Hi, we want a beginner's radio-controlled quadcopter for our own label, built for us under contract. The buyers are first-time pilots from about 14 up, flying in living rooms and gardens. It has to be cheap, because it sits on the toy shelf, and we plan on 100,000 a year. The box will say "235 mm", measured across the diagonal from rotor to rotor. Ready to fly, it must fit a carton space of 350 x 350 x 65 mm and weigh no more than 110 g. We'll also sell a 10 g camera as an extra, so it has to lift that too.

The handset (2.4 GHz) and the USB charging lead already exist. The lead charges a single 3.7 V lithium cell. Plan on an average of 16 W in flight and 0.11 hours per charge, so about six and a half minutes. People will buy spare batteries, so changing one must take no tools. Anything they break in a crash should come off with one small screwdriver.

Beginners hit walls. When they fly into one, the wall shouldn't reach the propellers. It must survive landing on grass, work from 5 to 35 °C in damp air, and show which end is the front at dusk. If the radio drops out or a propeller gets stuck, all the motors must stop by themselves. It should look like a finished product, with no wires or circuit board showing. How it's built, and who builds it, is up to you.

## Design

Datum: the middle of the craft, nose to -y, feet on z = 0, all in mm.

**1. What the limits mean in grams and watts**

- At the limit the craft weighs 110 g plus a 10 g camera, so each rotor must hold up 30 g on average.
- At 16 W and 3.7 V the mean current is 16 / 3.7 = 4.3 A.
- 0.11 h needs 16 x 0.11 = 1.76 Wh. A 500 mAh cell holds 1.85 Wh, so I choose that size (25 x 45 x 8, 14 g). A larger one would add weight, and lift is short once the cell sags.
- The worst handling load on a rotor is a tip-over, with the whole craft (about 1 N) pushing sideways on one propeller hub.

**2. Large, slow propellers**

Rotors on a 235 mm diagonal stand 235 / √2 = 166 mm apart, which leaves room for propellers of about 127 mm. Propellers of half that diameter could sit straight on the motor shafts and save the gears. They have a quarter of the disc area, though, and ideal hover power goes with one over the root of the area, so it doubles. The 16 W budget rules them out.

**3. A small motor needs 5 to 1**

- Each rotor takes about 2.8 mN·m at 5,400 rpm to hover and 4.2 mN·m at 6,700 rpm at full thrust (estimates).
- A 7 x 20 coreless motor gives 1 mN·m at 33,500 rpm and 3 mN·m stalled. Driving directly, it could not turn this propeller at full thrust.
- One spur stage of 14 and 70 teeth gives 1 x 5 x 0.86 = 4.3 mN·m. At 3.7 V that only just covers the estimate, and on a sagging cell it doesn't, so a stronger motor is asked for below.
- Module 0.3 puts the shafts 0.3 x 84 / 2 = 12.6 apart, plus 0.05 of play.
- The tooth force is 4.2 / 10.5 = 0.4 N at full thrust and 12.9 / 10.5 = 1.2 N blocked, about 1.2 / (2 x 0.3 x 0.3) = 7 MPa at a tooth's root. Damp nylon yields near 40, so moulded gears will do: a nylon pinion on an acetal wheel.
- The 1.48 mm shaft runs in two 1.5 x 4 x 2 ball bearings. In a tip-over it sees 1 N x 30 mm / 0.318 mm³ = 94 MPa, little for hardened steel, which yields above 1,000.
- Lift goes from the propeller through its screw, the gear hub, shaft and circlip into the lower bearing, which bears on a shoulder.

**4. The motor's housing is the landing leg**

Motors standing on top of the arms, at about z = 34, would reach z = 54 and block the blades, whose lowest edge is near z = 46. They would also need separate legs. So each motor hangs below the arm, pinion up, in a sleeve that reaches the ground. The lowest points of the belly then clear the ground by 8.6.

**5. Drive seats apart from the body**

Seats moulded into the lower shell would save four pieces. But their side vents would need eight slides in a large mould, on four headings, and one worn seat would scrap the shell. A separate nylon pod frame lets one mould half form the motor's seat and the upper bearing's, so the gears' distance stays true. Each frame is clamped between the shells by two screws.

**6. Two shells as the whole structure**

A flat plate frame under a loose hood would carry its weight twice. Two ABS shells with 0.9 walls, joined at z = 25, form hollow arms that carry the load and hide the leads. Fourteen screws come up from below, so the top shows none of them. Tabs from each rim reach behind the other and keep the thin edges flush. The screen, orange panel and headlight lenses are cemented into recesses 0.6 deep.

**7. Bumpers that stay light**

A flat wall can only meet the outer side of a propeller, and an arc of 142° would be enough for it. But a post or a wall's corner could then enter a gap of about 100 between neighbouring guards and reach the blades. So each rim reaches 115° to both sides of its arm, on four spokes. A square corner pushed between two rims touches them at 45° + arccos(72.9 / 166) = 109° at most, and the gap shrinks to about 30, which only a thin post can enter. A full ring would have 1.6 times the rim of this 230° arc. The rim's outer edge is 72.9 from the rotor axis and the blades end at about 63.4, so a wall stops 9.5 short of them if the guard doesn't give. Polypropylene lets the spokes spring. The rim lies below the blade tips, so it guards against walls but not against fingers from above. The blades must be blunt and soft enough not to cut a test finger at full speed; failing that, the guard needs ribs over them. The model below has no such ribs, and it still lacks the stronger motor, the camera's holder, the screen for the leads, the full, stiffer guards and the separate hubs for each hand that the check asks for. Those five must come before its release, and the ribs too if the finger test fails.

**8. A battery changed by hand**

The cell lies in a belly bay behind a hinged door with a finger latch. A sponge pad pushes the cell forward over two ledges, so it stays in if the door opens. It has about 1.3 to swell. The door folds back 174° onto the belly.

**9. Leads, lights and stopping**

- In the arms, the motor and light leads lie in slots below the seam, so closing the shells cannot pinch them there.
- Front arms carry green lights, rear arms red, and the nose white.
- Every motor's switching transistor is pulled off by default, so all four stop when the processor loses power, or stops driving them because the radio is lost. The processor also cuts them when one motor's current stays high, or doesn't follow its transistor.
- A motor whose own transistor fails closed would run on. So a further transistor in the motors' common lead, also pulled off by default, opens with the switch and at every stop, automatic or by the pilot. At 10 mΩ and 6 A it drops 0.06 V, which costs each rotor about 1 g of lift.
- The power switch carries only the electronics and the camera (0.35 A at most), which allows a cheap 0.5 A part.

**How the pieces are made, at 100,000 craft a year**

- *Shells, door, screen, top panel:* injection moulded ABS, which takes solvent cement. Both shells part flat at the seam. The upper sprue hides under the orange panel.
- *Lenses:* moulded polycarbonate. A fine texture in the mould frosts the outside of the arm lenses, which would show leads close up if they were clear.
- *Pod frames, battery box, pinions:* moulded nylon, with walls down to 0.65 in the frames and box. The frame's mould has two slides.
- *Main gears:* moulded acetal, with teeth and bore in one mould half so that they run true.
- *Propellers and guards:* moulded polypropylene, with one propeller cavity for each hand.
- *Rotor shafts:* cut from 420 stainless wire, chamfered, grooved, knurled, hardened and ground.
- *Pad:* die cut. *Board:* FR4, two copper sides.
- *Bought:* motors, bearings, circlips, cell, plugs, switch, LEDs, and 28 thread-forming screws of one size, 1.4 x 5.

**Assembly**

1. Press the pinions on the motors and the gears on the shafts. Fit bearings, motor and gear to each pod frame, then the circlip.
2. Fix lenses and LEDs in the lower shell. Lay in the door, stick the pad into the battery box, and screw the box down over the door's hinge pins.
3. Screw on the board, set in the four drives, plug in the leads and press them into their slots.
4. Cement the screen, panel and headlight lenses into the upper shell, close with it and drive its screws from below.
5. Fit the guards, then the propellers, matching the raised dots.
6. Insert the cell, mate its plug outside the bay, tuck it in and shut the door.

*Service:* a propeller comes off with one screw, and the guard under it with one more. A motor means removing the propellers, opening the shells, taking off the circlip and lifting out the gear, after which a pin through the foot pushes it out.

**Check against the brief**

- *235 mm diagonal:* met, 2 x 117.5.
- *Carton space:* met, 312 x 312 x 55 over guards and propeller hubs.
- *110 g:* to be tested. The design figure of 94 g is an estimate. A cautious sum of the pieces gives 107 g, so weigh the first ones. The 3 g left must also carry the stronger motors, full guards and the leads' screen asked for below, any part of the camera's holder that stays on the craft, and the ribs over the blades if the finger test fails. Add these up before release. Closing the rims alone takes about 3 g, so if the first craft do weigh 107 g, other pieces must get lighter.
- *10 g camera:* missed from about 105 g upward on a sagging cell, otherwise to be tested. Estimated lift is 4 x 38 = 152 g at 3.7 V, but only 4 x 30 = 120 g when the cell sags to 3.2 V. The camera hangs about 42 ahead of the middle, so at the 110 g limit each front rotor must hold 110 / 4 + 10 x (0.5 + 42 / 166) / 2 = 31 g, more than the 30 g that a sagging cell gives. Even at 105 g nothing is left for steering, so a stronger motor of the same size must be chosen and its current, weight and flight time worked out. Blocked, it will draw more than the present 4.3 A, so the 4.5 A motor sockets must be checked too. It has a socket, but its holder is still to be drawn.
- *0.11 h at 16 W on 3.7 V:* to be tested. It uses 95 % of the cell's rating, and at 4.3 A or in the cold a cell gives less. Its discharge curve must show 1.76 Wh, or a larger one is needed.
- *Battery without tools:* met, by a finger latch (about 3.5 N, an estimate) and a plug mated outside the bay.
- *Existing handset and charging lead:* not shown. The client must tell us the handset's radio protocol and the lead's plug.
- *Crash spares with one screwdriver:* met for propellers, guards, shells and complete drives, with one screw size throughout. Changing a motor or shaft within a drive also means taking off a circlip.
- *Walls kept off the propellers:* missed for a thin post, not yet shown for a flat wall or a wall's square corner. A post less than about 30 thick can pass between neighbouring guards and reach the blades, so the rims must become full rings. About 1.5 N upward on the rim lifts a spoke to the blade, and about 3 N bends it for good (estimates). The spokes must be stiffened, and their give in a hit at flying speed worked out.
- *Grass landings:* to be tested. Two bumps at the hinge and one ahead of the door keep the load off the door.
- *5 to 35 °C and damp:* to be tested. Damp nylon swells and moves the gears apart, and the contact ratio may fall from 1.4 to 1.2. If it nears 1, the frames need a plastic that takes up less water.
- *Front visible at dusk:* met by colour; brightness to be tested.
- *Motors stop by themselves:* provided for, even if a motor's own transistor fails closed, because the one in the common lead then cuts it off; to be tested with the firmware.
- *No wires or board showing:* missed close up, where the cooling slots can give a glimpse of leads. The leads must be screened from the slots without choking the air.
- *Cheap, 100,000 a year:* the processes suit it, but it must still be costed, and a maker chosen, before release.

Two more points stay open. Either hand of propeller fits every hub, and only the dots mark which goes where. A wrong one pushes down, so each hand needs its own shape of hub. And the switch leaves the cell connected to the motor circuit, so it must be unplugged for storage, and the drain worked out in case it isn't.

design.py (build123d, millimetres) builds the pieces and their assembly, and ends with product, the parts list, where each made piece names the folder of its shop programs. Its other words: bodies: what moves as one, the first standing still; joins: how the copies of a body hold; joints: a tree, each at 0 in the pose drawn; after: joints that move first; holds_by: the pair that keeps a setting, or hand, or load; lifted: off the floor for this move; flexible: thin and springy; stops: copies that meet at the end of a range; couples: gears, screws, belts and cables; cables: drawn only; order: each copy with the way it comes from, and how far; show: about six seconds of the product at work; limbs: a latch, tab or flap that bends as part of its piece; yearly: how many are made in a year; spec: the ratings, loads, sizes and flows of such a product; aside: pushed off its place meanwhile; drives: what moves each axis; tools: tool points with their payload; balances: it walks, flies, swims or balances. Part 1 of 2:

FILE: design.py
"""Toy quadcopter with four geared rotors. The nose points to -y; the feet stand on z = 0."""

import functools
import math

from build123d import *


# ---- Layout
ROTOR_R = 117.5  # from the middle to a rotor axis
SEAM = 25  # height of the joint between the shells
WALL = 0.9
DRAFT, DEEP_DRAFT = 0.7, 0.55  # degrees, on bosses, ribs and bores, and on the deep ones of the drives
ARMS = {"rear left": 45, "rear right": 135, "front right": 225, "front left": 315}
BLADE_ANGLES = (20, 5, 14, 6)  # each propeller against its arm
SPIN = (1, -1, 1, -1)  # 1: that rotor turns anticlockwise, seen from above
WAIST = (-1, 1, -1, 1)  # the side of each arm (its y) that faces the fuselage's waist
HAND_DOT = 2.2  # a raised dot under each clockwise propeller and under its arm

# ---- Fuselage: half of its plan at the seam (x, y), and its waterlines (z, nose, tail, half width)
PLAN = [(0, -67), (9, -66.6), (16.3, -65), (19.9, -61), (21.6, -53), (23, -42), (24.2, -28), (24.5, -13), (24.2, 3), (23, 19), (20.8, 31), (16.8, 40.7), (9.3, 45.7), (0, 47)]
BACK = [(SEAM, -67, 47, 24.5), (28, -66.2, 46.7, 24.3), (31, -64.8, 46, 23.9), (33.5, -62.8, 45, 23.1), (35.5, -60.2, 43.5, 21.7), (36.8, -55.8, 41, 19.5), (37.6, -50, 38, 16.2), (38, -44, 34, 12)]
BELLY_Z = 11
BELLY = [(SEAM, -67, 47, 24.5), (22, -65.8, 46.8, 24), (18.5, -63, 46.2, 22.9), (15.3, -58.8, 45.4, 21.5), (13, -54, 44.4, 20.1), (11.6, -49.5, 43.3, 18.8), (BELLY_Z, -45, 42, 17.5)]

# ---- Canopy: rows (y, half width, top) on a base that lies inside the hull, and half of its section
CANOPY_BASE = 31
CANOPY = [(-47, 10, 35.5), (-43.5, 11.2, 38.8), (-39, 12.8, 41.7), (-32, 14.8, 45.8), (-24, 16, 49.2), (-16, 16.6, 51.2), (-8, 16.7, 52.1), (3, 16.5, 52.7), (14, 16.2, 52.1), (24, 15.6, 50.3), (32, 14.5, 47.8), (37.5, 13, 44.5), (41, 10.8, 40), (42.8, 7.5, 34.5)]
DOME = [(1, 0), (0.97, 0.27), (0.91, 0.53), (0.78, 0.77), (0.56, 0.92), (0.29, 0.98), (0, 1)]

# ---- Arms: rows (front edge x, y, rear edge x, y, ridge, keel) from the root outward, and halves of their sections
FRONT_ROOT = [(16.5, -57, 19.5, -3, 35.6, 14.2), (19.8, -54.5, 22.7, -7, 35.4, 14), (21.6, -51.3, 24.3, -11, 34.6, 14.6), (23.4, -48.9, 26, -14.6, 34, 15.1), (25.7, -47.6, 28.4, -18.1, 33.6, 15.5), (28.6, -47.7, 31.8, -21.9, 33.3, 15.9), (32.4, -49.9, 37, -27.2, 33.1, 16.3), (37.5, -53.5, 44.5, -34.7, 33, 16.9), (43.5, -57.8, 52.5, -42.6, 32.8, 17.7), (50, -62.6, 60, -50, 32.6, 18.4)]
REAR_ROOT = [(22.6, -2, 13.5, 41, 35.4, 14), (24.2, 2.3, 16, 39.6, 34.6, 14.6), (25.8, 6, 18.5, 38.7, 34, 15.1), (28, 9.7, 21, 38.8, 33.6, 15.5), (31.2, 13.9, 24.2, 40.2, 33.3, 15.9), (36.4, 20.2, 28.6, 43.4, 33.1, 16.3), (44, 29.2, 35, 48.7, 33, 16.9), (52.5, 39.5, 42.3, 54.9, 32.8, 17.7), (60.9, 49.4, 49.4, 60.9, 32.6, 18.4)]
NECK = [(87, 7.5, 32.7, 19.1), (94, 7.3, 32.7, 19.8), (100, 7.8, 32.6, 20.5), (105, 8.5, 32.4, 21), (110, 8.9, 32.2, 21.4)]  # radius, half width, ridge, keel
RIDGE = [(1, 0), (0.96, 0.24), (0.86, 0.47), (0.67, 0.67), (0.43, 0.82), (0.21, 0.92), (0, 1)]  # the halves meet in a crease
KEEL = [(1, 0), (0.96, 0.27), (0.87, 0.53), (0.71, 0.75), (0.5, 0.9), (0.26, 0.98), (0, 1)]

# ---- Pods: a teardrop round the rotor axis, x outboard; rows are (inset, z)
POD_R, POD_TIP_R, POD_TIP = 13.4, 6.5, 14.1
DECK, POD_FLOOR = 34, 20.2
POD_TOP = [(0, SEAM), (0.2, 32.2), (1.7, DECK)]
POD_BOTTOM = [(0, SEAM), (0.15, 21.4), (1.1, POD_FLOOR)]
LUG_X, LUG_D, LUG_Z = 15.2, 5.7, (21.2, 29.5)
SLOT_R, SLOT_W, SLOT_ARCS, SLOT_FLANK, PINION_HOLE = 10.2, 1.4, ((12, 24), (53, 101)), (3.6, 8.4), 4.3
POST_X, POST_D = -17.3, 3.5  # the post that keeps the motor down; its core hole shows in the deck

RECESS, PANEL = 0.6, 1.05  # depth of their seats, and their thickness
SCREEN = [(0, -39.9), (5.3, -39.3), (8.2, -37), (9.6, -31.5), (9.3, -25.5), (7.2, -20), (4, -17.2), (0, -16.5)]
SCREEN_GAP = 0.8
TOP_PANEL = [(4.8, -8), (7.7, 8), (8.1, 21), (7.6, 33)]
GATE_Y = 3  # a bridge under the top panel takes the sprue
STRIP = [(11.3, -68), (11.5, -64), (13.2, -58), (15.6, -50), (18.3, -50), (17, -58), (15.8, -63), (15.4, -68)]  # headlight
MASK_Y, MASK_Z = -59.7, 29.8  # upper and lower edge of the sunk front face
SCOOP_W, SCOOP_Z, SCREEN_RIM = 19.6, 36.8, 2.8  # the scoop ends in a step under the screen's rim
CREASES = [[(19.7, -53), (18.2, -43), (17.6, -34), (16.9, -25), (15.2, -13)], [(11.4, -46.5), (13.8, -39.3), (15.2, -32), (15.1, -22)]]  # on each shoulder
CREASE_W, CREASE_H = 0.8, 0.25
HEADLAMP, HEADLAMP_Z, HEADLAMP_WINDOW = (15.6, -55.5), 28, 2.2
ARM_LAMPS = [(46.5, 46.3, 45), (-46.5, 46.3, 135), (-46, -48.5, 221), (46, -48.5, 319)]  # x, y, heading
LENS_L, LENS_W, LENS_Z, LENS_SEAT = 12, 5.1, 16.4, 20.5

# ---- Screws and bosses
SCREW_D, SCREW_L = 1.4, 5  # thread-forming, one size throughout: 2.1 to 3 diameters engage
PILOT = 0.8  # of the screw's diameter
BOSS_D, SPIGOT, SEAT_D, HEAD_ROOM, SEAT_FLOOR = 3.3, 1, 5.3, 3.4, 1
BODY_BOSSES = [(0, -55), (0, 38), (28, -33), (-28, -33), (26, 25.5), (-26, 25.5)]
NECK_X = -24
RIB_AT = ((52, 20.5, 30.3), (79, 22.3, 30))  # radius, top of the lower rib, bottom of the upper one

# ---- Seam: tabs of each shell reach behind the other's wall, by turns, and keep the rims flush
SEAM_TAB, SEAM_TAB_PLAY = (1.7, 1.8), 0.1  # from the wall, and past the seam
ARM_TABS = {-1: (57, 84), 1: (70, 97)}  # radii, in the lower and the upper shell
HULL_TABS = [((10, -50), -90), ((0, 1), 0), ((10, 30), 90)]  # in the lower shell: seen from this point, on this heading

# ---- Wire ways: each pair of leads is pressed into slots of the lower shell, under the seam
WIRE_D, CELL_WIRE_D, COMB_SLOT, WIRE_Z = 0.6, 1.2, 1.1, 23.3
MOTOR_LANE, LAMP_LANE, NECK_LANE = 2.8, 0.2, 3.3  # from the arm's middle

# ---- Rotor drive: one spur stage, 5 to 1
MODULE, PINION_TEETH, GEAR_TEETH, SHIFT, BACKLASH = 0.3, 14, 70, 0.2, 0.06
RATIO = GEAR_TEETH / PINION_TEETH
MESH_PLAY, END_FLOAT = 0.05, 0.35  # on the centre distance, and along the rotor shaft
MOTOR_X = -MODULE * (PINION_TEETH + GEAR_TEETH) / 2 - MESH_PLAY
MOTOR_D, MOTOR_L, MOTOR_SHAFT_D, MOTOR_SHAFT_L = 7, 20, 1, 5  # coreless motor 720
BEARING_BORE, BEARING_D, BEARING_W = 1.5, 4, 2  # 681XZZ
SHAFT_D, SHAFT_L, SHAFT_Z, KNURL = 1.48, 30, 11, (21, 27)
CLIP_GROOVE, CLIP_D, CLIP_T = 1.2, 2.9, 0.3  # DIN 6799 1.2
PRESS, CRUSH = 0.04, 0.2  # interference: of seats that a shoulder or a knurl secures, and of the ribs round the motor
PINION_BORE, PINION_RELIEF = 0.92, 1.2  # three crush ribs grip the motor shaft and flow into the reliefs between them
TOWER_D, TOWER_Z = 6, (12.5, 26)
GEAR_Z, GEAR_W, PINION_Z, PINION_W = 27, 2, 26.4, 3.4
GEAR_RECESS = 18.2
HUB_D, DRIVER_D, DRIVER_FLATS, DRIVER_TOP = 5.2, 4.1, 3.1, 49  # the gear's hub, and its end inside the propeller
FOOT_D, FRAME_WALL, RING_R, RING_H = 11.5, 0.65, 11.9, 2
MOTOR_RIBS, LEAD_FENCE, PUSH_HOLE = (0, 118, 242), 156, (2.4, 2, -60)  # degrees round the motor; diameter, radius, degrees
RING_GRIPS = [(0, 12.2), (0, -12.2)]  # the ring lies between ribs of both shells here, so that the pod frame cannot roll
VENTS, VENT_W = ((-0.7, 8, 18), (2.3, 11, 18)), 1.3  # in the foot: x from the motor, bottom, top
WEB_Y, WEB_EDGE = 2.7, ((-8.5, 1.2), (2.3, 11))  # the two webs from foot to tower, and their lower edge (x, z)

# ---- Propeller: its blade along x, the leading edge toward +y when it turns anticlockwise
PROP_Z, PROP_TOP, SLEEVE_D, HEAD_D, HEAD_Z, PROP_FLOOR = 39.5, 55, 6, 8.2, (52.2, 54.8), 1.3
BLADE_TIP, BLADE_KINK = (62.6, 3.1, -9.1), (13.5, -14.7)  # x, leading y, trailing y; x, y
BLADE = [(0, 18, 5, 1.1), (9, 18.5, 7.6, 1.1), (14, 18.6, 7.9, 1.05), (38, 15.8, 5.3, 0.88), (72, 11.9, 1.6, 0.74)]  # x, chord, drop, thickness
LEAD_Y, LEAD_Z, BLADE_EDGE = 3.9, 54.1, 0.72

# ---- Guard: a springy spare part; its bars are round on top and square below
GUARD_R, GUARD_SPAN, BAR_W, BAR_H, BAR_ROUND = 71.3, 115, 3.2, 3, 1.4  # GUARD_SPAN: degrees to each side
BAR_WALL, BAR_SOLID = 0.72, 27  # the bars are cored from below outside this radius
GUARD_PADS, GUARD_PAD_D = [(r, side * angle) for r, angle in ((17, GUARD_SPAN / 3), (GUARD_R, GUARD_SPAN / 3), (GUARD_R, GUARD_SPAN - 7)) for side in (1, -1)], 1.5  # radius and degrees of the small pads on the bars
GUARD_BLENDS = (4.5, 4.5)  # inside and outside corners of the rim
SPOKE = ((5, 35.7), (48, 37.4), (76, 49.8))  # (r, z): straight, then an arc
GUARD_HUB_R, GUARD_HUB_H, GUARD_CUT, GUARD_PIN_R, GUARD_PIN_D, GUARD_FLOOR = (4.2, 8.8), 4, -6.2, 6.5, 2, 1.3

# ---- Battery bay: the cell lies at the rear, its plug in a pocket ahead of it
FLOOR = BELLY_Z + WALL
HINGE_Y, PIN_D, PIN_L, PIN_PLAY = 29.5, 2.2, 2, 0.1
HINGE_Z = FLOOR - PIN_PLAY - PIN_D / 2  # just outside the belly, so that the door folds right back
LATCH_W, LATCH_T, LATCH_TOP, BARB, LATCH_PLAY, LATCH_TAB = 7, 1.6, 23.8, 1, 0.25, 1.3
OPENING_W, OPENING_Y = 25.8, (-38, HINGE_Y + PIN_D / 2 + 0.2)
LATCH_Y = OPENING_Y[0] + 2 * LATCH_T + 2.6
BAY_W, BAY_Y, BAY_TOP = 26.4, (OPENING_Y[0] - BARB - 0.4, OPENING_Y[1] + 0.3), 21.3
SKID_X, SKID_W, SKID_H, SKID_RAMP = 5.6, 1.4, 1.8, 11  # two ribs outside the door stiffen it, fence its tab and stop it on the belly
BUMP_Y, BUMP_D, BUMP_Z = -46.5, 5, HINGE_Z - PIN_D / 2 - PIN_PLAY - WALL  # with the hinge's two blisters it takes belly landings off the door
BOX_BOSSES, BOX_SEAT, BOX_WALL, BOX_ARCHES = [(17.2, 4), (-17.2, 4)], 15, 0.65, (-7.5, 18)
PAD, PAD_R, PAD_SQUEEZE, PAD_Z = (22, 8, 5), 1, 1.7, 16.4
CELL = (25, 45, 8)  # an 802543 pouch with its protection board
CELL_Y = BAY_Y[1] - PAD[2] + PAD_SQUEEZE - CELL[1] / 2
CELL_FRONT, CELL_Z = CELL_Y - CELL[1] / 2, FLOOR + 0.05
LEDGE_W, LEDGE_L, LEDGE_LAP = 2.6, 3, 0.9  # the pad pushes the cell's front corners over two ledges, which keep it in should the door open
ROOF_WINDOWS_Y, ROOF_PITCH = CELL_Y + 1, 15
CELL_PLUG_Y, CELL_GRIP = -28.2, 7.4  # where the mated plugs lie, and the length of the cell's plug outside its socket

# ---- Flight board
BOARD_W, BOARD_Y, BOARD_T, BOARD_Z = 30, (-26, 12), 0.8, 26
BOARD_HOLES, BOARD_HOLE_D = [(x, y) for x in (-12.2, 12.2) for y in (-23.2, 9.2)], 1.6
SWITCH_AT, SWITCH_CASE, SWITCH_TRAVEL, KNOB, TAB = (-20, -7), (4.4, 8.6, 4.4), 2, 2, (6.5, 11)  # its joints, clipped to 1 mm, stand a plug's length from the light sockets
SWITCH_LUGS, KNOB_L = 8.2, 4  # between the two solder lugs of the SK12D07's frame, and its knob's length
PITCH, SOCKET_DEPTH, SOCKET_H, PLUG_OUT = 1.25, 5.5, 3.5, 1.2  # 1.25 mm plugs for the lights
POWER_PITCH, POWER_SOCKET, POWER_ENGAGED = 2, (7.6, 5.9, 4.8), 4.5  # 2 mm plugs for the motors and the cell
MOTOR_SOCKET_X, MOTOR_PLUG_OUT = 16.5, 2  # of the mouth
PLUS = -1  # the side (its y) of pin 1 in every two-pin plug: it takes the red, white or yellow lead, and VBAT
MOTOR_SOCKETS = [(1, 3.9), (-1, 3.9), (-1, -17.9), (1, -17.9)]  # side and y, in the order of ARMS
LAMP_SOCKETS = [(1, -2.2), (-1, -2.2), (-1, -11.8), (1, -11.8)]
PIGTAIL_AT, PIGTAIL_PITCH = (-6.6, -22.4), 2.6  # the battery leads' holes
CAMERA_PINS, CAMERA_SOCKET, CAMERA_OFFSET = (6.2, -23.2), (6.75, 3.2, 4.2), 0.45  # PicoBlade 53047-0410 under the board; its body lies behind its pins
AERIAL_AT = (-8, 10.3)


# ================================================================ Skin
def sunk(grid, depth, closed):
    """A grid of points on a skin, each moved by depth along the skin's normal."""

    def run(a, p, b):
        return b - a if p in (a, b) else (p - a).normalized() + (b - p).normalized()

    def normal(i, j):
        row, last = grid[i], len(grid[i]) - 1
        a, b = (row[j - 1], row[(j + 1) % len(row)]) if closed else (row[max(j - 1, 0)], row[min(j + 1, last)])
        return run(a, row[j], b).cross(run(grid[max(i - 1, 0)][j], row[j], grid[min(i + 1, len(grid) - 1)][j])).normalized()

    return [[p + normal(i, j) * depth for j, p in enumerate(row)] for i, row in enumerate(grid)]


@functools.cache
def hull(side, depth=0):
    """The fuselage above (1) or below (-1) the seam, lofted through its waterlines; depth: so far under its skin."""
    lines = BACK if side > 0 else BELLY
    ring = PLAN + [(-x, y) for x, y in PLAN[-2:0:-1]]
    _, nose, tail, half = lines[0]
    grid = [[Vector(x * w / half, a + (y - nose) * (b - a) / (tail - nose), z) for x, y in ring] for z, a, b, w in lines]
    if depth:
        grid = sunk(grid, -side * depth, True)
        grid[0] = [Vector(p.X, p.Y, SEAM - side * depth / 2) for p in grid[0]]
        grid[-1] = [Vector(p.X, p.Y, lines[-1][0] - side * depth) for p in grid[-1]]
    steps = [0]
    for p, q in zip(ring, ring[1:] + ring[:1]):
        steps.append(steps[-1] + math.dist(p, q))
    return Solid.make_loft([Wire([Edge.make_spline(row, periodic=True, parameters=steps)]) for row in grid])


def vault(rows, profile, base, depth, crease=False):
    """A loft of upright arches that stand on z = base, round or creased at the top; a row is (one foot, the other foot, crown)."""
    shape = profile + [(-across, up) for across, up in profile[-2::-1]]
    side = math.copysign(1, rows[0][2] - base)
    grid = [[(Vector(*a) * (1 + s) + Vector(*b) * (1 - s)) / 2 + Vector(0, 0, base + (crown - base) * up) for s, up in shape] for a, b, crown in rows]
    if depth:
        inner = sunk(grid, side * depth, False)
        for row in inner:
            row[0], row[-1] = (Vector(p.X, p.Y, base - side * depth / 3) for p in (row[0], row[-1]))
        for k in (0, -1):  # the buried ends stay flat
            end = Plane(origin=grid[k][0], z_dir=(grid[k][-1] - grid[k][0]).cross(Vector(0, 0, 1)))
            inner[k] = [p.project_to_plane(end) for p in inner[k]]
        grid = inner
    spans = (slice(len(profile)), slice(len(profile) - 1, None)) if crease else (slice(None),)
    return Solid.make_loft([Wire([*(Edge.make_spline(row[span], parameters=list(range(len(row[span])))) for span in spans), Edge.make_line(row[-1], row[0])]) for row in grid])


@functools.cache
def canopy(depth=0):
    return vault([((w, y), (-w, y), top) for y, w, top in CANOPY], DOME, CANOPY_BASE, depth)


def polar(r, angle, across=0):
    c, s = math.cos(math.radians(angle)), math.sin(math.radians(angle))
    return (r * c - across * s, r * s + across * c)


@functools.cache
def arms(side, depth=0):
    left = []
    for root, angle in ((REAR_ROOT, ARMS["rear left"]), (FRONT_ROOT, ARMS["front left"])):
        rows = [(r[:2], r[2:4], *r[4:]) for r in root] + [(polar(r, angle, -w), polar(r, angle, w), *z) for r, w, *z in NECK]
        left.append(vault([(a, b, ridge if side > 0 else keel) for a, b, ridge, keel in rows], RIDGE if side > 0 else KEEL, SEAM, depth, side > 0))
    return left + [arm.mirror(Plane.YZ) for arm in left]


def teardrop(big, small, apart, z=0):
    """Two circles, at the origin and at x = -apart, and their tangents."""
    s = (big - small) / apart
    c = math.sqrt(1 - s * s)
    a, b, d, e = (-big * s, big * c, z), (-apart - small * s, small * c, z), (-apart - small * s, -small * c, z), (-big * s, -big * c, z)
    return Wire([Edge.make_three_point_arc(e, (big, 0, z), a), Edge.make_line(a, b), Edge.make_three_point_arc(b, (-apart - small, 0, z), d), Edge.make_line(d, e)])


def pod(side, depth=0):
    (_, z0), (i1, z1), (i2, z2) = POD_TOP if side > 0 else POD_BOTTOM
    rows = [(depth, z0 - side * depth / 4), (i1 + depth, z1 - side * depth * 0.38), (i2 + depth * 0.47, z2 - side * depth)]
    return Solid.make_loft([teardrop(POD_R - i, POD_TIP_R - i, POD_TIP, z) for i, z in rows], ruled=True)


PODS = [Rot(0, 0, angle) * Pos(ROTOR_R, 0, 0) for angle in ARMS.values()]
LAMPS = [Pos(x, y) * Rot(0, 0, heading) for x, y, heading in ARM_LAMPS]
HEADLAMPS = [(HEADLAMP[0], HEADLAMP[1]), (-HEADLAMP[0], HEADLAMP[1])]
LEDGES = [(side * OPENING_W / 2, CELL_FRONT + LEDGE_LAP - LEDGE_L / 2) for side in (1, -1)]
GUARD_PINS = [polar(GUARD_PIN_R, a) for a in (-GUARD_SPAN, GUARD_SPAN)]
ON_BASE = (Align.CENTER, Align.CENTER, Align.MIN)


# ================================================================ Features that recur
def peg(d, tip, root, draft=DRAFT):
    """A boss, pin or core pin along z: d across at its tip, wider toward its root."""
    wide = d + 2 * abs(root - tip) * math.tan(math.radians(draft))
    base = Plane(origin=(0, 0, tip), z_dir=(0, 0, root - tip), x_dir=(1, 0, 0))
    return Solid.make_cone(d / 2, wide / 2, abs(root - tip), base) if draft else Solid.make_cylinder(d / 2, abs(root - tip), base)


def seat(d, floor, mouth, lead=0.3):
    """A parallel bore with a lead-in chamfer at its mouth."""
    return peg(d, floor, mouth, 0) + peg(d, mouth - math.copysign(lead, mouth - floor), mouth, 40)


def rib(length, width, tip, root, draft=DRAFT):
    """A rib, length along x: its size at the tip, wider toward its root."""
    more = 2 * abs(root - tip) * math.tan(math.radians(draft))
    return Solid.make_loft([Wire.make_rect(length + m, width + m, Plane.XY.offset(z)) for m, z in ((0, tip), (more, root))], ruled=True)


def upright(face, z0, z1):
    return Solid.extrude(Pos(0, 0, z0) * face, (0, 0, z1 - z0))


def screen_plan(grow):
    points = [Vector(p) for p in SCREEN + [(-x, y) for x, y in SCREEN[-2:0:-1]]]
    outward = [(b - a).cross(Vector(0, 0, 1)).normalized() for a, b in zip(points[-1:] + points[:-1], points[1:] + points[:1])]
    with BuildSketch() as plan:
        with BuildLine():
            half = [p + way * grow for p, way in zip(points, outward)][: len(SCREEN)]
            for hand in (1, -1):
                add(Edge.make_spline([(hand * p.X, p.Y) for p in half], [(hand, 0), (-hand, 0)], scale=False))
        make_face()
    return plan.face()


def panel_plan(grow):
    edge = [(x + grow * out, y + grow * end) for (x, y), out, end in zip(TOP_PANEL, (0.8, 1, 1, 1), (-1, 0, 0, 1))]
    with BuildSketch() as plan:
        with BuildLine():
            left, right = Spline(edge), Spline([(-x, y) for x, y in edge])
            Line(left @ 0, right @ 0)
            Line(left @ 1, right @ 1)
        make_face()
        fillet(plan.vertices(), 1.8 + grow)
    return plan.face()


def strip_plan(hand, grow):
    end = max(y for _, y in STRIP)
    with BuildSketch() as plan:
        with BuildLine():
            inner, outer = (Spline([(hand * (x + out * grow), y + grow * (y == end)) for x, y in edge]) for edge, out in ((STRIP[:4], -1.1), (STRIP[4:], 1.1)))
            Line(inner @ 1, outer @ 0)
            Line(outer @ 1, inner @ 0)
        make_face()
    return plan.face()


def mask_plan(grow):
    """The sunk front face together with the seats of both headlights."""
    with BuildSketch() as plan:
        add([strip_plan(hand, grow) for hand in (1, -1)])
        with Locations((0, MASK_Y + grow)):
            Rectangle(28, 6.5 + 2 * grow, align=(Align.CENTER, Align.MAX))
    return plan.face()


def crease_plan(points):
    """A narrow strip along a line, which runs out at its front end."""
    with BuildSketch() as plan:
        with BuildLine():
            inner, outer = (Spline([(x + way * CREASE_W / (2 if k else 8), y) for k, (x, y) in enumerate(points)]) for way in (-1, 1))
            Line(inner @ 0, outer @ 0)
            Line(inner @ 1, outer @ 1)
        make_face()
    return plan.face()


@functools.cache
def tab_places(side):
    """On the inside of the upper (1) or lower (-1) shell's rim: x points away from the wall, z to the other shell"""
    sights = [(room, polar(r, ARMS[name]), ARMS[name] + turn) for room, name in zip(arms(side, WALL), ("rear left", "front left")) for r in ARM_TABS[side] for turn in (90, -90)]
    if side < 0:
        sights += [(hull(side, WALL), start, angle) for start, angle in HULL_TABS]
    places = []
    for room, start, angle in sights:
        way = Vector(polar(1, angle))
        point, normal = max(room.find_intersection_points(Axis((*start, SEAM), way)), key=lambda hit: hit[0].dot(way))
        places += [Plane(origin=(hand * point.X, point.Y, SEAM), x_dir=(-hand * normal.X, -normal.Y, 0), z_dir=(0, 0, -side)).location for hand in (1, -1)]
    return places


def tab_root():
    """The gusset that carries a seam tab on its own shell's wall."""
    return Pos(SEAM_TAB[0] / 2 - 0.5, 0) * rib(SEAM_TAB[0] + 1, WALL, 0, -11)


def tab_tip():
    """The part of a tab past the seam; its slant leads the other wall in."""
    out, high = SEAM_TAB
    return Solid.make_loft([Pos((x + out - less) / 2, 0, z) * Wire.make_rect(out - less - x, WALL - less) for x, less, z in ((SEAM_TAB_PLAY, 0, 0), (out - 0.8, 0.1, high))], ruled=True)


# ================================================================ Upper shell
@functools.cache
def upper_body(depth):
    """The skin above the seam (depth 0), or the room under it (depth WALL)."""
    with BuildPart() as hood:
        add(hull(1, depth))
        add(upright(mask_plan(0.1 + depth), MASK_Z - depth, 40) - hull(1, depth + RECESS), mode=Mode.SUBTRACT)
    with BuildPart() as cabin:
        add(canopy(depth))
        for plan in (screen_plan(SCREEN_GAP + depth), panel_plan(0.12 + depth)):
            add(upright(plan, 36, 56) - canopy(depth + RECESS), mode=Mode.SUBTRACT)
    with BuildPart() as whole:
        add([hood.part, cabin.part])
        with BuildSketch(Plane.XY.offset(SCOOP_Z - depth)):  # scoop ahead of the screen
            with Locations((0, -47)):
                Rectangle(SCOOP_W + 2 * depth, 22)
            add(screen_plan(SCREEN_RIM - depth), mode=Mode.SUBTRACT)
        extrude(amount=8, mode=Mode.SUBTRACT)
        add(arms(1, depth))
        with Locations(*PODS):
            add(pod(1, depth))
    return whole.part


@functools.cache
def upper_outside():
    with BuildPart() as lug:
        add(peg(LUG_D - 0.12, LUG_Z[1], SEAM))
        fillet(lug.edges().sort_by(Axis.Z)[-1], 2)
    with BuildPart() as creases:
        add([upright(crease_plan([(hand * x, y) for x, y in line]), CANOPY_BASE, 40) for line in CREASES for hand in (1, -1)])
        add(hull(1, -CREASE_H), mode=Mode.INTERSECT)
    with BuildPart() as outside:
        add(upper_body(0))
        add(creases.part)
        with Locations(*PODS):
            with Locations((LUG_X, 0)):
                add(lug.part)
            with Locations(*GUARD_PINS):
                add(peg(GUARD_PIN_D - 0.1, DECK + 3.3, DECK - 0.3))
    return outside.part


def body_boss(top):
    """A screw boss from its spigot up to top, cored to the roof of the arms."""
    with BuildPart() as boss:
        add(peg(BOSS_D, SEAM - SPIGOT, top))
        chamfer(boss.edges().sort_by(Axis.Z)[0], 0.3)
        add(peg(PILOT * SCREW_D - 0.13, SEAM + 8.5, SEAM - SPIGOT, 0.6), mode=Mode.SUBTRACT)
    return boss.part


@functools.cache
def upper_inside():
    """All that the core forms: the room, less bosses and ribs, with the pilot holes."""
    pilot = PILOT * SCREW_D
    with BuildPart() as fittings:
        with Locations(*BODY_BOSSES):
            add(body_boss(46))
        with Locations(*tab_places(1)):
            add([tab_root(), tab_tip()])
        with Locations(*PODS):
            with Locations((NECK_X, 0)):
                add(peg(BOSS_D, SEAM, DECK))
                add(peg(pilot - 0.1, SEAM + 6, SEAM), mode=Mode.SUBTRACT)
            with Locations((POST_X, 0)):
                add(peg(POST_D, SEAM, DECK))
            with Locations((GUARD_PIN_R, 0)):
                add(peg(3.1, GEAR_Z + GEAR_W + 0.8, DECK))
            with Locations(*RING_GRIPS):
                add(rib(0.9, 2, SEAM, DECK))
            for r, _, z in RIB_AT:
                with Locations((r - ROTOR_R, 0)):
                    add(rib(0.9, 22, z, DECK))
    with BuildPart() as inside:
        add(upper_body(WALL))
        add(fittings.part, mode=Mode.SUBTRACT)
        with Locations(*PODS), Locations((LUG_X, 0)):
            add(peg(pilot - 0.06, LUG_Z[1] - 0.9, SEAM - 0.2))
    return inside.part


@functools.cache
def upper_openings():
    """Holes, slots and windows, which the cavity forms."""
    flank = 90 + math.degrees(math.asin((POD_R - POD_TIP_R) / POD_TIP))
    with BuildSketch() as deck:
        Circle(HUB_D / 2 + 0.6)
        with Locations((MOTOR_X, 0)):
            Circle(PINION_HOLE / 2)
        for side in (1, -1):
            for start, end in SLOT_ARCS:
                SlotArc(Edge.make_three_point_arc(*(polar(SLOT_R, side * a) for a in (start, (start + end) / 2, end))), SLOT_W)
            with Locations(polar(SLOT_R, side * flank, side * sum(SLOT_FLANK) / 2)):
                RectangleRounded(SLOT_W, SLOT_FLANK[1] - SLOT_FLANK[0] + 0.8, 0.4, rotation=side * flank)
    with BuildPart() as openings:
        with Locations(*PODS):
            add([upright(face, DECK - WALL - 0.3, DECK + 0.3) for face in deck.faces()])
            with Locations((POST_X, 0)):
                add(peg(1.6, SEAM + 1.2, DECK + 0.3))
            with Locations((GUARD_PIN_R, 0)):
                add(peg(PILOT * SCREW_D - 0.06, GEAR_Z + GEAR_W + 0.5, DECK + 0.3))
        with Locations(*HEADLAMPS):
            add(peg(HEADLAMP_WINDOW, HEADLAMP_Z + 4, 38, 0))
        for plan in (screen_plan(-1.2), panel_plan(-1.3)):
            add(upright(plan, 39, 54))
        with Locations((0, GATE_Y, 46)):
            Box(20, 8, 20, mode=Mode.SUBTRACT)
    return openings.part


def upper_spigots():
    """All that reaches below the seam."""
    with BuildPart() as spigots:
        with Locations(*BODY_BOSSES):
            add(body_boss(SEAM))
        with Locations(*tab_places(1)):
            add(tab_tip())
    return spigots.part


def make_upper_shell():
    with BuildPart() as shell:
        add(upper_outside())
        add(upper_spigots())
        add(upper_inside(), mode=Mode.SUBTRACT)
        add(upper_openings(), mode=Mode.SUBTRACT)
        add(switch_notch(1), mode=Mode.SUBTRACT)
    return shell.part


def inlay(plan, skin, bottom=36):
    """A panel that lies on the floor of its recess and stands a little proud of the skin."""
    with BuildPart() as panel:
        add(upright(plan, bottom, 56))
        add(skin(RECESS - PANEL), mode=Mode.INTERSECT)
        add(skin(RECESS), mode=Mode.SUBTRACT)
    return panel.part


def make_screen():
    return inlay(screen_plan(0), canopy)


def make_top_panel():
    return inlay(panel_plan(0), canopy)


def make_left_headlight():
    return inlay(strip_plan(1, 0), functools.partial(hull, 1), MASK_Z)


def make_right_headlight():
    with BuildPart() as lens:
        add(make_left_headlight())
        mirror(about=Plane.YZ, mode=Mode.REPLACE)
    return lens.part


def lower_seats():
    """Where the screws go in from below, each with the height of its boss."""
    necks = [tuple((place * Pos(NECK_X, 0)).position)[:2] for place in PODS]
    return [(at, SEAM) for at in BODY_BOSSES + necks] + [(at, BOX_SEAT) for at in BOX_BOSSES]


@functools.cache
def lower_body(depth):
    with BuildPart() as whole:
        add(hull(-1, depth))
        add(arms(-1, depth))
        with Locations(*PODS):
            add(pod(-1, depth))
    return whole.part


@functools.cache
def lower_outside():
    with BuildPart() as lug:
        add(peg(LUG_D - 0.1, LUG_Z[0], SEAM))
        fillet(lug.edges().sort_by(Axis.Z)[0], 0.5)
    with BuildPart() as blister:  # holds one of the door's pins
        add(rib(PIN_L + 0.8, PIN_D + 2 * (PIN_PLAY + WALL), BUMP_Z, FLOOR + 0.5))
        fillet(blister.edges().group_by(Axis.Z)[0].filter_by(Axis.X), 1.8)
    edge = OPENING_Y[0]
    with BuildPart() as outside:
        add(lower_body(0))
        with Locations(*PODS), Locations((LUG_X, 0)):
            add(lug.part)
        with Locations(*[(side * (OPENING_W + PIN_L + 1.2) / 2, HINGE_Y) for side in (1, -1)]):
            add(blister.part)
        add(skids([(edge + 0.3, BELLY_Z + 0.4), (edge + 0.3, BELLY_Z - SKID_H), (edge - 1, BELLY_Z - SKID_H), (edge - 6, BELLY_Z + 0.4)]))  # ramps that lift twigs over the latch
        with Locations((0, BUMP_Y)):
            add(peg(BUMP_D, BUMP_Z, FLOOR, 15))
        with Locations(*[place * Pos(NECK_X - 6.5, 0) for place, spin in zip(PODS, SPIN) if spin < 0]):
            add(peg(HAND_DOT, NECK[0][3] - 0.5, NECK[0][3] + 0.6))
    return outside.part


def skids(profile):
    """A pair of ribs along the belly; profile: (y, z)."""
    with BuildPart() as pair:
        with BuildSketch(Plane.YZ):
            Polygon(*profile, align=None)
        extrude(amount=SKID_X + SKID_W, both=True)
        add(Compound([Pos(side * SKID_X, 0) * rib(SKID_W, 100, BELLY_Z - SKID_H, FLOOR, 1) for side in (1, -1)]), mode=Mode.INTERSECT)
    return pair.part


def comb(top, lanes):
    """A cross rib whose middle rises to the seam, with a slot and its lead-in for each pair of leads."""
    low, high, half = min(lanes) - 1.5, max(lanes) + 1.5, COMB_SLOT / 2
    slot = [(half, WIRE_Z - 0.4), (half, SEAM - 0.5), (half + 0.3, SEAM)]
    with BuildPart() as cross:
        with BuildSketch(Plane.YZ):
            Polygon((-12, 14), (12, 14), (12, top), (high + 0.8, top), (high, SEAM), (low, SEAM), (low - 0.8, top), (-12, top), align=None)
            with Locations(*[(lane, 0) for lane in lanes]):
                Polygon(*slot, *[(-y, z) for y, z in slot[::-1]], align=None, mode=Mode.SUBTRACT)
        extrude(amount=1, both=True)
        add(rib(0.8, 22, SEAM, 15), mode=Mode.INTERSECT)
    return cross.part


def comb_lanes(k):
    """For each cross rib of an arm: where the motor's leads cross it, and then the lamp's."""
    return [(WAIST[k] * MOTOR_LANE, WAIST[k] * LAMP_LANE), (0,)]


def lamp_saddle(root):
    """A blade that stands between a headlight LED's legs and cradles its flange."""
    return rib(WALL, 5.8, HEADLAMP_Z + 1.2, root) - peg(3.85, HEADLAMP_Z, HEADLAMP_Z + 1.3, 5)


def lower_spigots():
    """All that stands above the seam."""
    with BuildPart() as spigots:
        with Locations(*tab_places(-1)):
            add(tab_tip())
        with Locations(*HEADLAMPS):
            add(lamp_saddle(SEAM))
    return spigots.part


@functools.cache
def lower_inside():
    """All that the core forms: the room, less bosses, collars and ribs, with the nests of spigots and eyes."""
    with BuildPart() as fittings:
        for at, top in lower_seats():
            with Locations(at):
                add(peg(SEAT_D, top, BELLY_Z))
        with Locations(*LAMPS):
            with BuildSketch(Plane.XY.offset(LENS_SEAT), mode=Mode.PRIVATE) as collar:
                SlotOverall(LENS_L + 2, LENS_W + 2)
            add(Solid.extrude_taper(Pos(0, 0, LENS_SEAT) * collar.sketch_local.face(), (0, 0, -5), -1))
        with Locations(*PODS):
            with Locations(*RING_GRIPS):
                add(rib(0.9, 2, SEAM - RING_H, POD_FLOOR))
            with Locations((NECK_X, NECK_LANE + COMB_SLOT / 2 + 1.5)):  # pinches the motor's leads against the neck boss
                add(rib(0.9, 3, SEAM, POD_FLOOR))
        for k, place in enumerate(PODS):
            for (r, top, _), lanes in zip(RIB_AT, comb_lanes(k)):
                with Locations(place * Pos(r - ROTOR_R, 0)):
                    add(comb(top, lanes))
        with Locations(*tab_places(-1)):
            add([tab_root(), tab_tip()])
        with Locations(*HEADLAMPS):
            add(lamp_saddle(BELLY_Z))
    with BuildPart() as nests:
        for at, top in lower_seats():
            with Locations(at):
                add(seat(BOSS_D + 0.2, top - SPIGOT, top))
        with BuildSketch(Plane.YZ):  # troughs for the door's pins
            with Locations((HINGE_Y, HINGE_Z + 1)):
                SlotCenterToCenter(2, PIN_D + 2 * PIN_PLAY, rotation=90)
        extrude(amount=OPENING_W / 2 + PIN_L, both=True)
        with Locations((0, BUMP_Y)):
            add(peg(BUMP_D - 1.7 * WALL, BUMP_Z + 1.2, FLOOR + 1, 15))
        with Locations(*PODS):
            with Locations((LUG_X, 0)):
                add(peg(BOSS_D + 0.2, SEAM - SPIGOT, SEAM + 0.2))
            for x in (LUG_X - 2, NECK_X + 2):
                with Locations((x, 0)):
                    add(rib(4, 2.6, SEAM - SPIGOT, SEAM + 0.2))
    with BuildPart() as inside:
        add(lower_body(WALL))
        add(fittings.part, mode=Mode.SUBTRACT)
        add(nests.part)
    return inside.part


@functools.cache
def lower_openings():
    """Screw wells and windows, which the cavity forms."""
    lugs = [(tuple((place * Pos(LUG_X, 0)).position)[:2], SEAM) for place in PODS]
    with BuildSketch() as window:
        SlotOverall(LENS_L + 0.1, LENS_W + 0.1)
    with BuildPart() as openings:
        for at, top in lower_seats() + lugs:
            with Locations(at):
                add(peg(HEAD_ROOM, top - SPIGOT - SEAT_FLOOR, BELLY_Z - 0.3))
                add(peg(SCREW_D + 0.2, top - SPIGOT + 0.1, top - SPIGOT - SEAT_FLOOR - 0.1))
        with Locations(*PODS):  # the pod frame's foot and tower pass here
            add(upright(Face(teardrop(10.4, 6.1, -MOTOR_X)), POD_FLOOR - 1.5, POD_FLOOR + 2.6))
        with Locations(*LAMPS):
            add(upright(window.face(), LENS_Z - 1, LENS_SEAT + 0.3))
        with Locations((0, sum(OPENING_Y) / 2)):
            add(rib(OPENING_W, OPENING_Y[1] - OPENING_Y[0], FLOOR + 0.3, BELLY_Z - 3))
        with Locations(*LEDGES):
            add(rib(2 * LEDGE_W, LEDGE_L, BELLY_Z - 3, FLOOR + 0.3), mode=Mode.SUBTRACT)
    return openings.part


def switch_notch(side):
    """The way out for the switch's knob, above (1) or below (-1) the seam, with 0.5 of room round its travel"""
    return Pos(-24, SWITCH_AT[1]) * rib(4, KNOB + 1 + SWITCH_TRAVEL, BOARD_Z - SWITCH_CASE[2] / 2 + side * (KNOB / 2 + 0.5), SEAM - side * 0.2)


def make_lower_shell():
    with BuildPart() as shell:
        add(lower_outside())
        add(lower_spigots())
        add(lower_inside(), mode=Mode.SUBTRACT)
        add(lower_openings(), mode=Mode.SUBTRACT)
        add(switch_notch(-1), mode=Mode.SUBTRACT)
    return shell.part


def make_arm_lens():
    """A clear cup, frosted outside by its mould, z = 0 at its seat; a 3 mm LED fits between its walls."""
    with BuildPart() as lens:
        with BuildSketch():
            SlotOverall(LENS_L, LENS_W)
        extrude(amount=LENS_Z - LENS_SEAT, taper=DRAFT)
        fillet(lens.edges().group_by(Axis.Z)[0], 1.4)
        with BuildSketch():
            SlotOverall(LENS_L + 1.6, LENS_W + 1.6)
        extrude(amount=PANEL)
        with BuildSketch(Plane.XY.offset(PANEL)):
            SlotOverall(LENS_L - 2, 3.1)
        hollow = extrude(amount=LENS_Z - LENS_SEAT - 0.1, taper=DRAFT, mode=Mode.PRIVATE)
        add(hollow.fillet(0.5, hollow.edges().group_by(Axis.Z)[0]), mode=Mode.SUBTRACT)
    return lens.part


# ================================================================ Battery bay
def bay_room():
    """The inside of the battery box: ribs stop the door, the cell's end and its edges, which don't swell; an apron parts it from the plugs' pocket."""
    stop = CELL_FRONT - 0.55
    with BuildPart() as room:
        with BuildSketch(Plane.XY.offset(FLOOR)):
            with Locations((0, sum(BAY_Y) / 2)):
                RectangleRounded(BAY_W, BAY_Y[1] - BAY_Y[0], 0.8)
        extrude(amount=BAY_TOP - FLOOR, taper=DRAFT)
        for length, y in ((5.6, stop), (3.4, OPENING_Y[0] + 2)):
            with Locations(*[(side * BAY_W / 2, y) for side in (1, -1)]):
                add(rib(length, 0.8, FLOOR, BAY_TOP), mode=Mode.SUBTRACT)
        with Locations((0, stop)):
            add(rib(BAY_W, 0.65, FLOOR + 5.2, BAY_TOP), mode=Mode.SUBTRACT)
        with Locations((0, ROOF_WINDOWS_Y)), GridLocations(BAY_W, ROOF_PITCH, 2, 2):
            add(rib(7, 0.8, CELL_Z + CELL[2] + 0.25, BAY_TOP), mode=Mode.SUBTRACT)
    return room.part


def box_arches():
    """Openings in the side walls, through which the cell's warmth leaves."""
    with BuildPart() as arches:
        with Locations(*[(0, y) for y in BOX_ARCHES]):
            add(rib(BAY_W + 4, 15, BAY_TOP - 2.5, FLOOR - 0.1))
    return arches.part


def make_battery_box():
    """Its rim closes the troughs in which the door's pins lie."""
    top = BAY_TOP + BOX_WALL
    with BuildPart() as box:
        with BuildSketch(Plane.XY.offset(FLOOR)):
            with Locations((0, sum(BAY_Y) / 2)):
                RectangleRounded(BAY_W + 2 * BOX_WALL, BAY_Y[1] - BAY_Y[0] + 2 * BOX_WALL, 0.8 + BOX_WALL)
        extrude(amount=top - FLOOR, taper=DRAFT)
        with Locations(*BOX_BOSSES):
            add(peg(BOSS_D - 0.15, BOX_SEAT + 5, BOX_SEAT - SPIGOT))
        with Locations((0, BOX_BOSSES[0][1])):
            add(rib(2 * BOX_BOSSES[0][0], 1.2, BOX_SEAT + 5, BOX_SEAT + 0.3))
        with Locations(*BOARD_HOLES):
            add(peg(2 * SCREW_D, BOARD_Z, BAY_TOP + 0.2))
            add(peg(PILOT * SCREW_D - 0.06, BAY_TOP - 0.1, BOARD_Z), mode=Mode.SUBTRACT)
        with Locations(*BOX_BOSSES):
            add(peg(PILOT * SCREW_D - 0.1, BOX_SEAT + 5, BOX_SEAT - SPIGOT), mode=Mode.SUBTRACT)
        add(bay_room(), mode=Mode.SUBTRACT)
        add(box_arches(), mode=Mode.SUBTRACT)
        with BuildSketch(Plane.XY.offset(BAY_TOP - 0.1)):
            with Locations((0, LATCH_Y - 2.5)):  # for the latch
                RectangleRounded(LATCH_W + 2, 7, 0.8)
            with Locations((0, CAMERA_PINS[1] + CAMERA_OFFSET)):  # for the pigtail and the camera's socket
                RectangleRounded(20.8, 7, 0.8)
            with Locations((0, ROOF_WINDOWS_Y)), GridLocations(0, ROOF_PITCH, 1, 3):  # to cool the cell
                RectangleRounded(20.8, 12.5, 2)
        extrude(amount=BOX_WALL + 0.1, mode=Mode.SUBTRACT)
    return box.part


def latch_profile():
    """The sprung loop (y, z): up from the door, over, and down to its barb and finger tab. About 3.5 N on the tab free it."""
    edge, t, catch, tab = OPENING_Y[0], LATCH_T, FLOOR + LATCH_PLAY, BELLY_Z - LATCH_TAB
    inner = [(LATCH_Y - t + 0.15, BELLY_Z), (LATCH_Y - t, LATCH_TOP - t), (LATCH_Y - t - 1.1, LATCH_TOP - t), (edge + 0.2 + t, FLOOR), (edge + 0.17 + t, tab)]
    outer = [(edge + 0.25, tab), (edge + 0.2, catch), (edge - BARB, catch), (edge - BARB, catch + 0.5), (edge + 0.65, catch + 3.4), (LATCH_Y - 2 * t - 1.05, LATCH_TOP), (LATCH_Y, LATCH_TOP), (LATCH_Y + 0.3, BELLY_Z)]
    return inner + outer


def across_latch(profile):
    """A profile (y, z) as wide as the latch, whose sides have draft."""
    with BuildPart() as band:
        with BuildSketch(Plane.YZ):
            Polygon(*profile, align=None)
        extrude(amount=LATCH_W, both=True)
        add(rib(LATCH_W - 0.2, 100, LATCH_TOP, 0), mode=Mode.INTERSECT)
    return band.part


def make_battery_door():
    half, front, low = OPENING_W / 2 - 0.2, OPENING_Y[0] + 0.6, BELLY_Z - SKID_H
    with BuildPart() as door:
        with BuildSketch(Plane.XY.offset(BELLY_Z)):
            with Locations((0, front)):
                Rectangle(2 * half, HINGE_Y - front, align=(Align.CENTER, Align.MIN))
                Rectangle(LATCH_W + 2.4, LATCH_Y - 0.5 - front, align=(Align.CENTER, Align.MIN), mode=Mode.SUBTRACT)
            with Locations(*LEDGES):
                Rectangle(2 * LEDGE_W + 0.8, LEDGE_L + 0.8, mode=Mode.SUBTRACT)
            with Locations((half - 3.5, front)):  # way out for the camera's lead
                Circle(1.5, mode=Mode.SUBTRACT)
            with Locations((0, CELL_Y - 2)), GridLocations(3, 19, 3, 2):  # to cool the cell
                SlotOverall(16, 1.6, rotation=90, mode=Mode.SUBTRACT)
            with Locations((0, CELL_Y - 2)), GridLocations(18, 19, 2, 2):
                SlotOverall(16, 1.6, rotation=90, mode=Mode.SUBTRACT)
        extrude(amount=WALL)
        with Locations((0, HINGE_Y, HINGE_Z)):  # a bead along the rear edge, whose ends are the pins
            Cylinder(PIN_D / 2, 2 * (half + PIN_L), rotation=(0, 90, 0))
            Box(2 * half, PIN_D / 2 + 0.1, FLOOR - HINGE_Z, align=(Align.CENTER, Align.MAX, Align.MIN))
        chamfer([door.edges().sort_by(Axis.X)[k] for k in (0, -1)], 0.3)
        add(skids([(front, FLOOR), (front, low + 0.5), (front + 0.8, low), (HINGE_Y - SKID_RAMP, low), (HINGE_Y, BELLY_Z - 0.1), (HINGE_Y, FLOOR)]))
        add(across_latch(latch_profile()))
    return door.part


def make_foam_pad():
    """Soft polyurethane sponge on the bay's rear wall, squeezed by a third: about 2 N hold the cell against its stops.

    It takes up packs of 44 to 45.5 mm, loads the door with nothing, and leaves the pouch 1.3 mm to swell.
    """
    with BuildPart() as pad:
        with BuildSketch():
            RectangleRounded(PAD[0], PAD[1], PAD_R)
        extrude(amount=PAD[2])
    return pad.part


# ================================================================ Pod: frame, gears, shaft, propeller, guard
def foot_room():
    """The inside of the foot: ribs grip a 7 mm motor and carry it on ledges; its leads run up between one of them and a fence."""
    with BuildPart() as room:
        add(peg(FOOT_D - 2 * FRAME_WALL, 1, SEAM, DEEP_DRAFT))
        fillet(room.edges().sort_by(Axis.Z)[0], 0.6)
        with BuildPart(mode=Mode.SUBTRACT):
            with Locations(*[Rot(0, 0, a) * Pos(4.2, 0) for a in MOTOR_RIBS]):
                add(rib(3.4, 0.6, SEAM, 1, DEEP_DRAFT))
            with Locations(Rot(0, 0, LEAD_FENCE) * Pos(5, 0)):
                add(rib(1.8, 0.6, SEAM, 1, DEEP_DRAFT))
        with Locations((CRUSH / 2, 0)):  # the rib between the webs is stiff and sets the mesh; the other two give and press the motor against it
            add(seat(MOTOR_D - CRUSH, SEAM - MOTOR_L, SEAM, 0.5))
        with Locations(polar(*PUSH_HOLE[1:])):  # a pin pushes a worn motor out here
            add(peg(PUSH_HOLE[0], 0, 1))
    return room.part


def lead_notch():
    """In the foot's rim: it pinches the motor's leads over their channel while the motor is pressed in"""
    return Pos(MOTOR_X - 4.6, NECK_LANE) * rib(3.2, COMB_SLOT, WIRE_Z - 1, SEAM + 0.1)


def make_pod_frame():
    (x0, z0), (x1, z1) = WEB_EDGE
    with BuildPart() as web:
        with Locations((-3.4, WEB_Y), (-3.4, -WEB_Y)):
            add(rib(2 * x1 + 6.8, 0.6, z0, SEAM, DEEP_DRAFT))
        with BuildSketch(Plane.XZ):
            Polygon((x0 - 2, z0 - 2 * (z1 - z0) / (x1 - x0)), (x1 + 2, z0 - 4), (x1 + 2, z1 + 2 * (z1 - z0) / (x1 - x0)), align=None)
        extrude(amount=5, both=True, mode=Mode.SUBTRACT)
    with BuildPart() as frame:
        with Locations((MOTOR_X, 0)):
            add(peg(FOOT_D, 0, SEAM, DEEP_DRAFT))
        fillet(frame.edges().sort_by(Axis.Z)[0], 1.4)
        with BuildSketch(Plane.XY.offset(SEAM)):  # ring and spokes
            Circle(RING_R)
            Circle(RING_R - 0.9, mode=Mode.SUBTRACT)
            with PolarLocations(7, 3, -90, 270):
                Rectangle(9, 0.9)
        extrude(amount=-RING_H)
        with BuildSketch(Plane.XY.offset(SEAM)):  # eyes, clamped between the shells' bosses
            for eye, root in ((LUG_X, RING_R - 0.5), (NECK_X, MOTOR_X - 5)):
                with Locations((eye, 0)):
                    Circle(BOSS_D / 2)
                with Locations(((eye + root) / 2, 0)):
                    Rectangle(abs(eye - root), 2.3)
            with Locations((LUG_X, 0), (NECK_X, 0)):
                Circle(SCREW_D / 2 + 0.1, mode=Mode.SUBTRACT)
        extrude(amount=-SPIGOT)
        add(web.part)
        add(peg(TOWER_D - 0.2, TOWER_Z[0], SEAM, DEEP_DRAFT))
        add(peg(TOWER_D, TOWER_Z[1], SEAM))
        add(peg(3.15, TOWER_Z[0], TOWER_Z[1]), mode=Mode.SUBTRACT)
        add(seat(BEARING_D - PRESS, TOWER_Z[0] + BEARING_W, TOWER_Z[0], 0.25), mode=Mode.SUBTRACT)
        add(seat(BEARING_D - PRESS, TOWER_Z[1] - BEARING_W, TOWER_Z[1], 0.25), mode=Mode.SUBTRACT)
        with Locations((MOTOR_X, 0)):
            add(foot_room(), mode=Mode.SUBTRACT)
        add(lead_notch(), mode=Mode.SUBTRACT)
        add(frame_vents(), mode=Mode.SUBTRACT)
    return frame.part


def frame_vents(sides=(1, -1)):
    """Slots in the foot and a hole in each web, drawn sideways."""
    vents = []
    for side in sides:
        across = Plane(origin=(0, 0, 0), x_dir=(1, 0, 0), z_dir=(0, side, 0))
        for x, z0, z1 in VENTS:
            vents.append(across * Pos(MOTOR_X + x, -side * (z0 + z1) / 2) * rib(VENT_W, z1 - z0, 3.6, 12))
        vents.append(across * Pos(-5, -side * 12.5) * peg(1.2, 1.9, 12))
    return vents

def tooth_outline(teeth, shift):
    """Involute spur teeth of 20 degrees, one tooth on the x axis."""
    angle = math.radians(20)
    pitch = MODULE * teeth / 2
    base, tip, root = pitch * math.cos(angle), pitch + MODULE * (1 + shift), pitch - MODULE * (1.25 - shift)
    thick = MODULE * (math.pi / 2 + 2 * shift * math.tan(angle)) - BACKLASH / 2

    def half(r):
        roll = math.acos(min(base / r, 1))
        return math.degrees(thick / (2 * pitch) + math.tan(angle) - angle - math.tan(roll) + roll)

    start, edges = max(base, root), []
    for k in range(teeth):
        mid = 360 * k / teeth
        for side in (-1, 1):
            edges.append(Edge.make_three_point_arc(*(polar(r, mid + side * half(r)) for r in (start, (start + tip) / 2, tip))))
            if root < base:
                edges.append(Edge.make_line(*(polar(r, mid + side * half(r)) for r in (root, base))))
        edges.append(Edge.make_line(polar(tip, mid - half(tip)), polar(tip, mid + half(tip))))
        edges.append(Edge.make_line(polar(root, mid + half(root)), polar(root, mid + 360 / teeth - half(root))))
    return Face(Wire(edges))


def driver(play, top):
    """The end of the gear's hub with its two flats, which keep all torque off the propeller's screw; with play, the socket for it."""
    with BuildPart() as end:
        add(peg(DRIVER_D - 0.2 + play, top, PROP_Z, DEEP_DRAFT))
        add(rib(8, DRIVER_FLATS - 0.2 + play, top, PROP_Z), mode=Mode.INTERSECT)
    return end.part


def make_main_gear():
    web = GEAR_Z + 0.9
    with BuildPart() as gear:
        add(upright(tooth_outline(GEAR_TEETH, -SHIFT), GEAR_Z, GEAR_Z + GEAR_W))
        add(peg(GEAR_RECESS, web, GEAR_Z + GEAR_W, 5), mode=Mode.SUBTRACT)
        with PolarLocations(6.1, 6):  # lightening holes
            add(peg(4.7, GEAR_Z, web), mode=Mode.SUBTRACT)
        add(peg(HUB_D - 0.2, PROP_Z, web, DEEP_DRAFT))
        add(peg(2.4, TOWER_Z[1] + END_FLOAT, GEAR_Z, 45))  # nose that rests on the bearing's inner ring when there is no thrust
        add(driver(0, DRIVER_TOP))
        chamfer(gear.edges().group_by(Axis.Z)[-1], 0.3)
        add(seat(SHAFT_D - PRESS, SHAFT_Z + SHAFT_L, TOWER_Z[1] + END_FLOAT, 0.15), mode=Mode.SUBTRACT)
        add(peg(PILOT * SCREW_D - 0.1, SHAFT_Z + SHAFT_L - 0.1, DRIVER_TOP, 0.5), mode=Mode.SUBTRACT)
    return gear.part


def make_pinion():
    with BuildPart() as pinion:
        add(upright(tooth_outline(PINION_TEETH, SHIFT), 0, PINION_W))
        with BuildSketch():
            Circle(PINION_RELIEF / 2)
            with PolarLocations(PINION_RELIEF / 2, 3):
                Rectangle(PINION_RELIEF / 2, 0.4, mode=Mode.SUBTRACT)
            Circle(PINION_BORE / 2)
        extrude(amount=PINION_W, mode=Mode.SUBTRACT)
        add(peg(PINION_BORE - 0.1, 0.3, 0, 40), mode=Mode.SUBTRACT)  # lead-in
    return pinion.part


GROOVE = (TOWER_Z[0] - CLIP_T - SHAFT_Z, TOWER_Z[0] - SHAFT_Z + 0.05)


def make_rotor_shaft():
    """Hardened, and ground where the bearings sit; knurled between the heights KNURL, inside the gear's hub."""
    with BuildPart() as shaft:
        Cylinder(SHAFT_D / 2, SHAFT_L, align=ON_BASE)
        chamfer(shaft.edges().filter_by(GeomType.CIRCLE), 0.15)
        with BuildSketch(Plane.XY.offset(GROOVE[0])):  # for a DIN 6799 1.2 circlip
            Circle(SHAFT_D)
            Circle(CLIP_GROOVE / 2, mode=Mode.SUBTRACT)
        extrude(amount=GROOVE[1] - GROOVE[0], mode=Mode.SUBTRACT)
    return shaft.part


def blade_row(x):
    """Chord, drop and thickness at x."""
    a, b = next((a, b) for a, b in zip(BLADE, BLADE[1:]) if x <= b[0])
    return [u + (v - u) * (x - a[0]) / (b[0] - a[0]) for u, v in zip(a[1:], b[1:])]


def camber(x, y):
    """The height of the blade's middle surface, and half of the blade's upright thickness there."""
    chord, drop, thick = blade_row(x)
    t = (LEAD_Y - y) / chord
    slope = drop / chord * (0.5 + t)
    return LEAD_Z - drop * (t + t * t) / 2, (BLADE_EDGE + (thick - BLADE_EDGE) * 4 * t * (1 - t)) * math.hypot(1, slope) / 2


def blade():
    """One blade: a twisted, cambered sheet, trimmed to its plan."""
    sections = []
    for x in range(0, 71, 5):
        ys = [LEAD_Y - blade_row(x)[0] * t for t in (-0.05, 0.15, 0.35, 0.55, 0.75, 0.95, 1.15)]
        top, under = ([(x, y, camber(x, y)[0] + side * camber(x, y)[1]) for y in ys] for side in (1, -1))
        sections.append(Wire([Edge.make_spline(top), Edge.make_line(top[-1], under[-1]), Edge.make_spline(under[::-1]), Edge.make_line(under[0], top[0])]))
    tip, lead, trail = BLADE_TIP
    with BuildPart() as one:
        with BuildSketch(Plane.XY.offset(PROP_Z)) as plan:
            with BuildLine():
                Polyline((1.2, -1.9), (1.2, LEAD_Y - 0.15), (tip, lead), (tip + 0.4, trail), BLADE_KINK)
                SagittaArc(BLADE_KINK, (1.2, -1.9), -0.7)
            make_face()
            fillet(plan.vertices().sort_by(Axis.X)[-2:], 2.2)
            fillet(plan.vertices().sort_by(Axis.Y)[0], 0.8)
        extrude(amount=PROP_TOP - PROP_Z + 1)
        add(Solid.make_loft(sections), mode=Mode.INTERSECT)
    return one.part


@functools.cache
def make_propeller_ccw():
    with BuildPart() as propeller:
        add(peg(HEAD_D - 0.1, HEAD_Z[1], HEAD_Z[0], 0))
        fillet(propeller.edges().sort_by(Axis.Z)[-1], 0.2)
        add(peg(SLEEVE_D - 0.2, PROP_Z, HEAD_Z[0]))
        add(peg(SLEEVE_D + 0.2, PROP_TOP, HEAD_Z[1]))
        with PolarLocations(0, 2):
            add(blade())
        add(driver(0.1, DRIVER_TOP + 0.1), mode=Mode.SUBTRACT)
        add(peg(SCREW_D + 0.2, DRIVER_TOP, DRIVER_TOP + PROP_FLOOR), mode=Mode.SUBTRACT)
        add(peg(3.1, DRIVER_TOP + PROP_FLOOR, PROP_TOP), mode=Mode.SUBTRACT)
    return propeller.part


def make_propeller_cw():
    with BuildPart() as propeller:
        add(make_propeller_ccw())
        mirror(about=Plane.XZ, mode=Mode.REPLACE)
        middle, half = camber(9, 0)
        with PolarLocations(9, 2):
            add(peg(HAND_DOT, middle - half - 0.6, middle))
    return propeller.part


def spoke_line():
    """The middle line of a guard's spoke, in the (r, z) plane."""
    straight = Edge.make_line(SPOKE[0], SPOKE[1])
    return Wire([straight, Edge.make_tangent_arc(SPOKE[1], straight % 1, SPOKE[2])])


def spoke_z(r):
    """The height of the bars' middle at radius r."""
    return spoke_line().intersect(Edge.make_line((r, 0), (r, PROP_TOP))).vertices()[0].Y


def guard_dish(depth=0):
    """The shallow dish out of which the bars are cut, lowered by depth."""
    with BuildPart() as dish:
        with BuildSketch(Plane.XZ):
            with Locations((0, -depth)):
                SlotArc(spoke_line(), BAR_H)
        revolve(axis=Axis.Z)
    return dish.part.rotate(Axis.Z, 180)
